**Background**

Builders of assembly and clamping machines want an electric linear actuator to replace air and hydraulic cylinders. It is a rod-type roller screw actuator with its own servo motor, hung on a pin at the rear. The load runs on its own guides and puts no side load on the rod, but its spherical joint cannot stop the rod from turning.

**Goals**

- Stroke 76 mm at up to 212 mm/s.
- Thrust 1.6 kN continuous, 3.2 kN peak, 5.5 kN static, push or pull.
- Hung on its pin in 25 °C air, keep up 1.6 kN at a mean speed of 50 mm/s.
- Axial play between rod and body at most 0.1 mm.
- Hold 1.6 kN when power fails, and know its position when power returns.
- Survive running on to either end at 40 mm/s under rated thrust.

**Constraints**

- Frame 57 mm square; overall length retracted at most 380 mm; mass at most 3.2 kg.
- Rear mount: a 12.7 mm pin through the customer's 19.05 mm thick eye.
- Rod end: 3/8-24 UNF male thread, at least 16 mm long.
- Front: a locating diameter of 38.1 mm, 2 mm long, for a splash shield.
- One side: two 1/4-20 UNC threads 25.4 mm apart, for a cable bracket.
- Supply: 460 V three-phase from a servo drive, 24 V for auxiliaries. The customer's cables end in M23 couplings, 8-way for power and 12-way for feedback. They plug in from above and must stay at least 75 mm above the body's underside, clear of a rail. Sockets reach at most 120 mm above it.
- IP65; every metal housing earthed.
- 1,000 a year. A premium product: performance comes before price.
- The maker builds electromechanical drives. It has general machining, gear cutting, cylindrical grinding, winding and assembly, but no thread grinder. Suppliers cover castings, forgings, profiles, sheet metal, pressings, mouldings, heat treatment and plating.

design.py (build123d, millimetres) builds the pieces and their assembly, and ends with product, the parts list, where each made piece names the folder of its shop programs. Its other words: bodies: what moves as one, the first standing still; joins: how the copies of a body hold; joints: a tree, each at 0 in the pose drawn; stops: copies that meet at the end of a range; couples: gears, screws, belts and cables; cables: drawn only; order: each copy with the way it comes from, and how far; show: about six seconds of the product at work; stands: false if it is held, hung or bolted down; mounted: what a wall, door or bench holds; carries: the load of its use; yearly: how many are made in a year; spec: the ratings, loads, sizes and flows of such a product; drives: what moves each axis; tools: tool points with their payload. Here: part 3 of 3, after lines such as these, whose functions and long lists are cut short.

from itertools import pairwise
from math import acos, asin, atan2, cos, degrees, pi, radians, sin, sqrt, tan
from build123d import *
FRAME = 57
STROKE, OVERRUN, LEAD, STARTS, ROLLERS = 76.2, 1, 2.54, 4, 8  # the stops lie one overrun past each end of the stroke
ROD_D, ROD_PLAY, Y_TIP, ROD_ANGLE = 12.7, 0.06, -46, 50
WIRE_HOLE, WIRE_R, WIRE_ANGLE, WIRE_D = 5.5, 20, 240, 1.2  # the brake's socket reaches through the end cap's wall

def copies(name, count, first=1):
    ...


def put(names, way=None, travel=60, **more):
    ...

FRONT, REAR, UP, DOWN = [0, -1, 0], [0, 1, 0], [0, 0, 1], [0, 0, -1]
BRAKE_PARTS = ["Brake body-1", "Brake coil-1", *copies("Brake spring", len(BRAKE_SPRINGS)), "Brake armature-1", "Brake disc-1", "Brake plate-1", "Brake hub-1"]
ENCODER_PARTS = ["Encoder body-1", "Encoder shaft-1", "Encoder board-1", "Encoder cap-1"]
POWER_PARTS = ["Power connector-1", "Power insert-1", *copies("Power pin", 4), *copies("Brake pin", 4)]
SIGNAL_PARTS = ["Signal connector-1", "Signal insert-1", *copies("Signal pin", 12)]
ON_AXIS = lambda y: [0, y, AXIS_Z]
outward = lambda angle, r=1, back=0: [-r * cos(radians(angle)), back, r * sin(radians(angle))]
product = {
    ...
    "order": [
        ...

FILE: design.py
        {"group": "guard", "steps": [put("Lead guard-1"), put("Brake socket-1", outward(WIRE_ANGLE), 15)]},
        {"group": "end cap", "steps": [put("End cap-1"), put("Shaft seal-1", FRONT, 35), put("Wave spring-1", FRONT, 30), put("Spigot O-ring-1", FRONT, 15), put("Bonding pin-2", FRONT, 15)]},
        {"group": "clevis", "steps": [put("Clevis-1"), put("Clevis bush-1", [1, 0, 0], 20), put("Clevis bush-2", [-1, 0, 0], 20), put("Spigot O-ring-3", FRONT, 15), put("Bonding pin-4", FRONT, 15)]},
        {"group": "power connector", "steps": [put(POWER_PARTS), put("Connector O-ring-1", UP, 25), put("Flange O-ring-1", DOWN, 15)]},
        {"group": "signal connector", "steps": [put(SIGNAL_PARTS), put("Connector O-ring-2", UP, 25), put("Flange O-ring-2", DOWN, 15)]},
        {"group": "power riser", "steps": [put("Power riser-1"), put("Power liner-1", UP, 15), put("Riser O-ring-1", DOWN, 10), put("@power connector", UP, 20), put(copies("Flange screw", 4), UP, 40)]},
        {"group": "signal riser", "steps": [put("Signal riser-1"), put("Signal liner-1", DOWN, 15)]},
        {"group": "encoder housing", "steps": [
            put("Encoder housing-1"), put("Spigot O-ring-2", FRONT, 15), put("Bonding pin-3", FRONT, 15), put("Riser gasket-1", UP, 20), put(copies("Gasket spacer", 4), UP, 10),
            put("@signal riser", UP, 25), put(copies("Signal riser screw", 4), UP, 25), put("@signal connector", UP, 20), put(copies("Flange screw", 4, 5), UP, 40)]},
        # The power connector comes with its leads, plugs and lug crimped on; all are made fast while the case holds only the stator and is still open at the rear.
        put("Case-1"), put("@stator", REAR, 105), put("Port liner-1", UP, 10), put("Earth washer-1", UP, 10), put("Earth lug-1", UP, 10), put("Earth screw-1", UP, 15),
        put("@power riser", UP, 20), put(copies("Power riser screw", 4), UP, 55), put(["Motor plug-1", "Switch plug-1"], REAR, 45), put("@guard", REAR, 50),
        put("@rotor", FRONT, 210), put("@rod", FRONT, 130, lead=LEAD, at=ON_AXIS(0)),
        put("Bearing shim-1", FRONT, 70), put("@face plate", FRONT, 70), put("@nose", FRONT, 65), put("Nose set screw-1", DOWN, 20),
        put("@end cap", REAR, 85), put("Hub key-1", path=[outward(ROD_ANGLE + 90, 4), outward(ROD_ANGLE + 90, 4, 35)]), put("Brake plug-1", REAR, 40),
        put(BRAKE_PARTS, REAR, 55), put(copies("Brake screw", 3), REAR, 60), put("Hub ring-1", REAR, 30),
        put("@encoder housing", REAR, 35), put(ENCODER_PARTS, REAR, 50), put("Encoder screw-1", REAR, 45), put(copies("Tether screw", 2), REAR, 50), put("Encoder plug-1", REAR, 20),
        put("@clevis", REAR, 25), put(copies("Tie rod", 4), REAR, 275), put(copies("Tie washer", 4), REAR, 20), put(copies("Tie nut", 4), REAR, 20), put("Rating label-1", UP, 20),
    ],
    "show": [{"move": {"stroke": STROKE}, "seconds": 2}, {"move": {"stroke": STROKE / 2}, "seconds": 1}, {"move": {"stroke": STROKE}, "seconds": 1}, {"move": {"stroke": 0}, "seconds": 2}],
    "spec": {"grams": 2770, "size": [FRAME, None, None], "volts": 460, "watts": 430, "ip": 65,
             "work": [{"drive": "rotor", "by": "motor", "out": "stroke", "travel": STROKE + 2 * OVERRUN, "newtons": 1600, "rated": 990}],
             "loads": [{"on": "Output rod-1", "newtons": 5500, "way": REAR, "at": ON_AXIS(Y_TIP)}]},
}
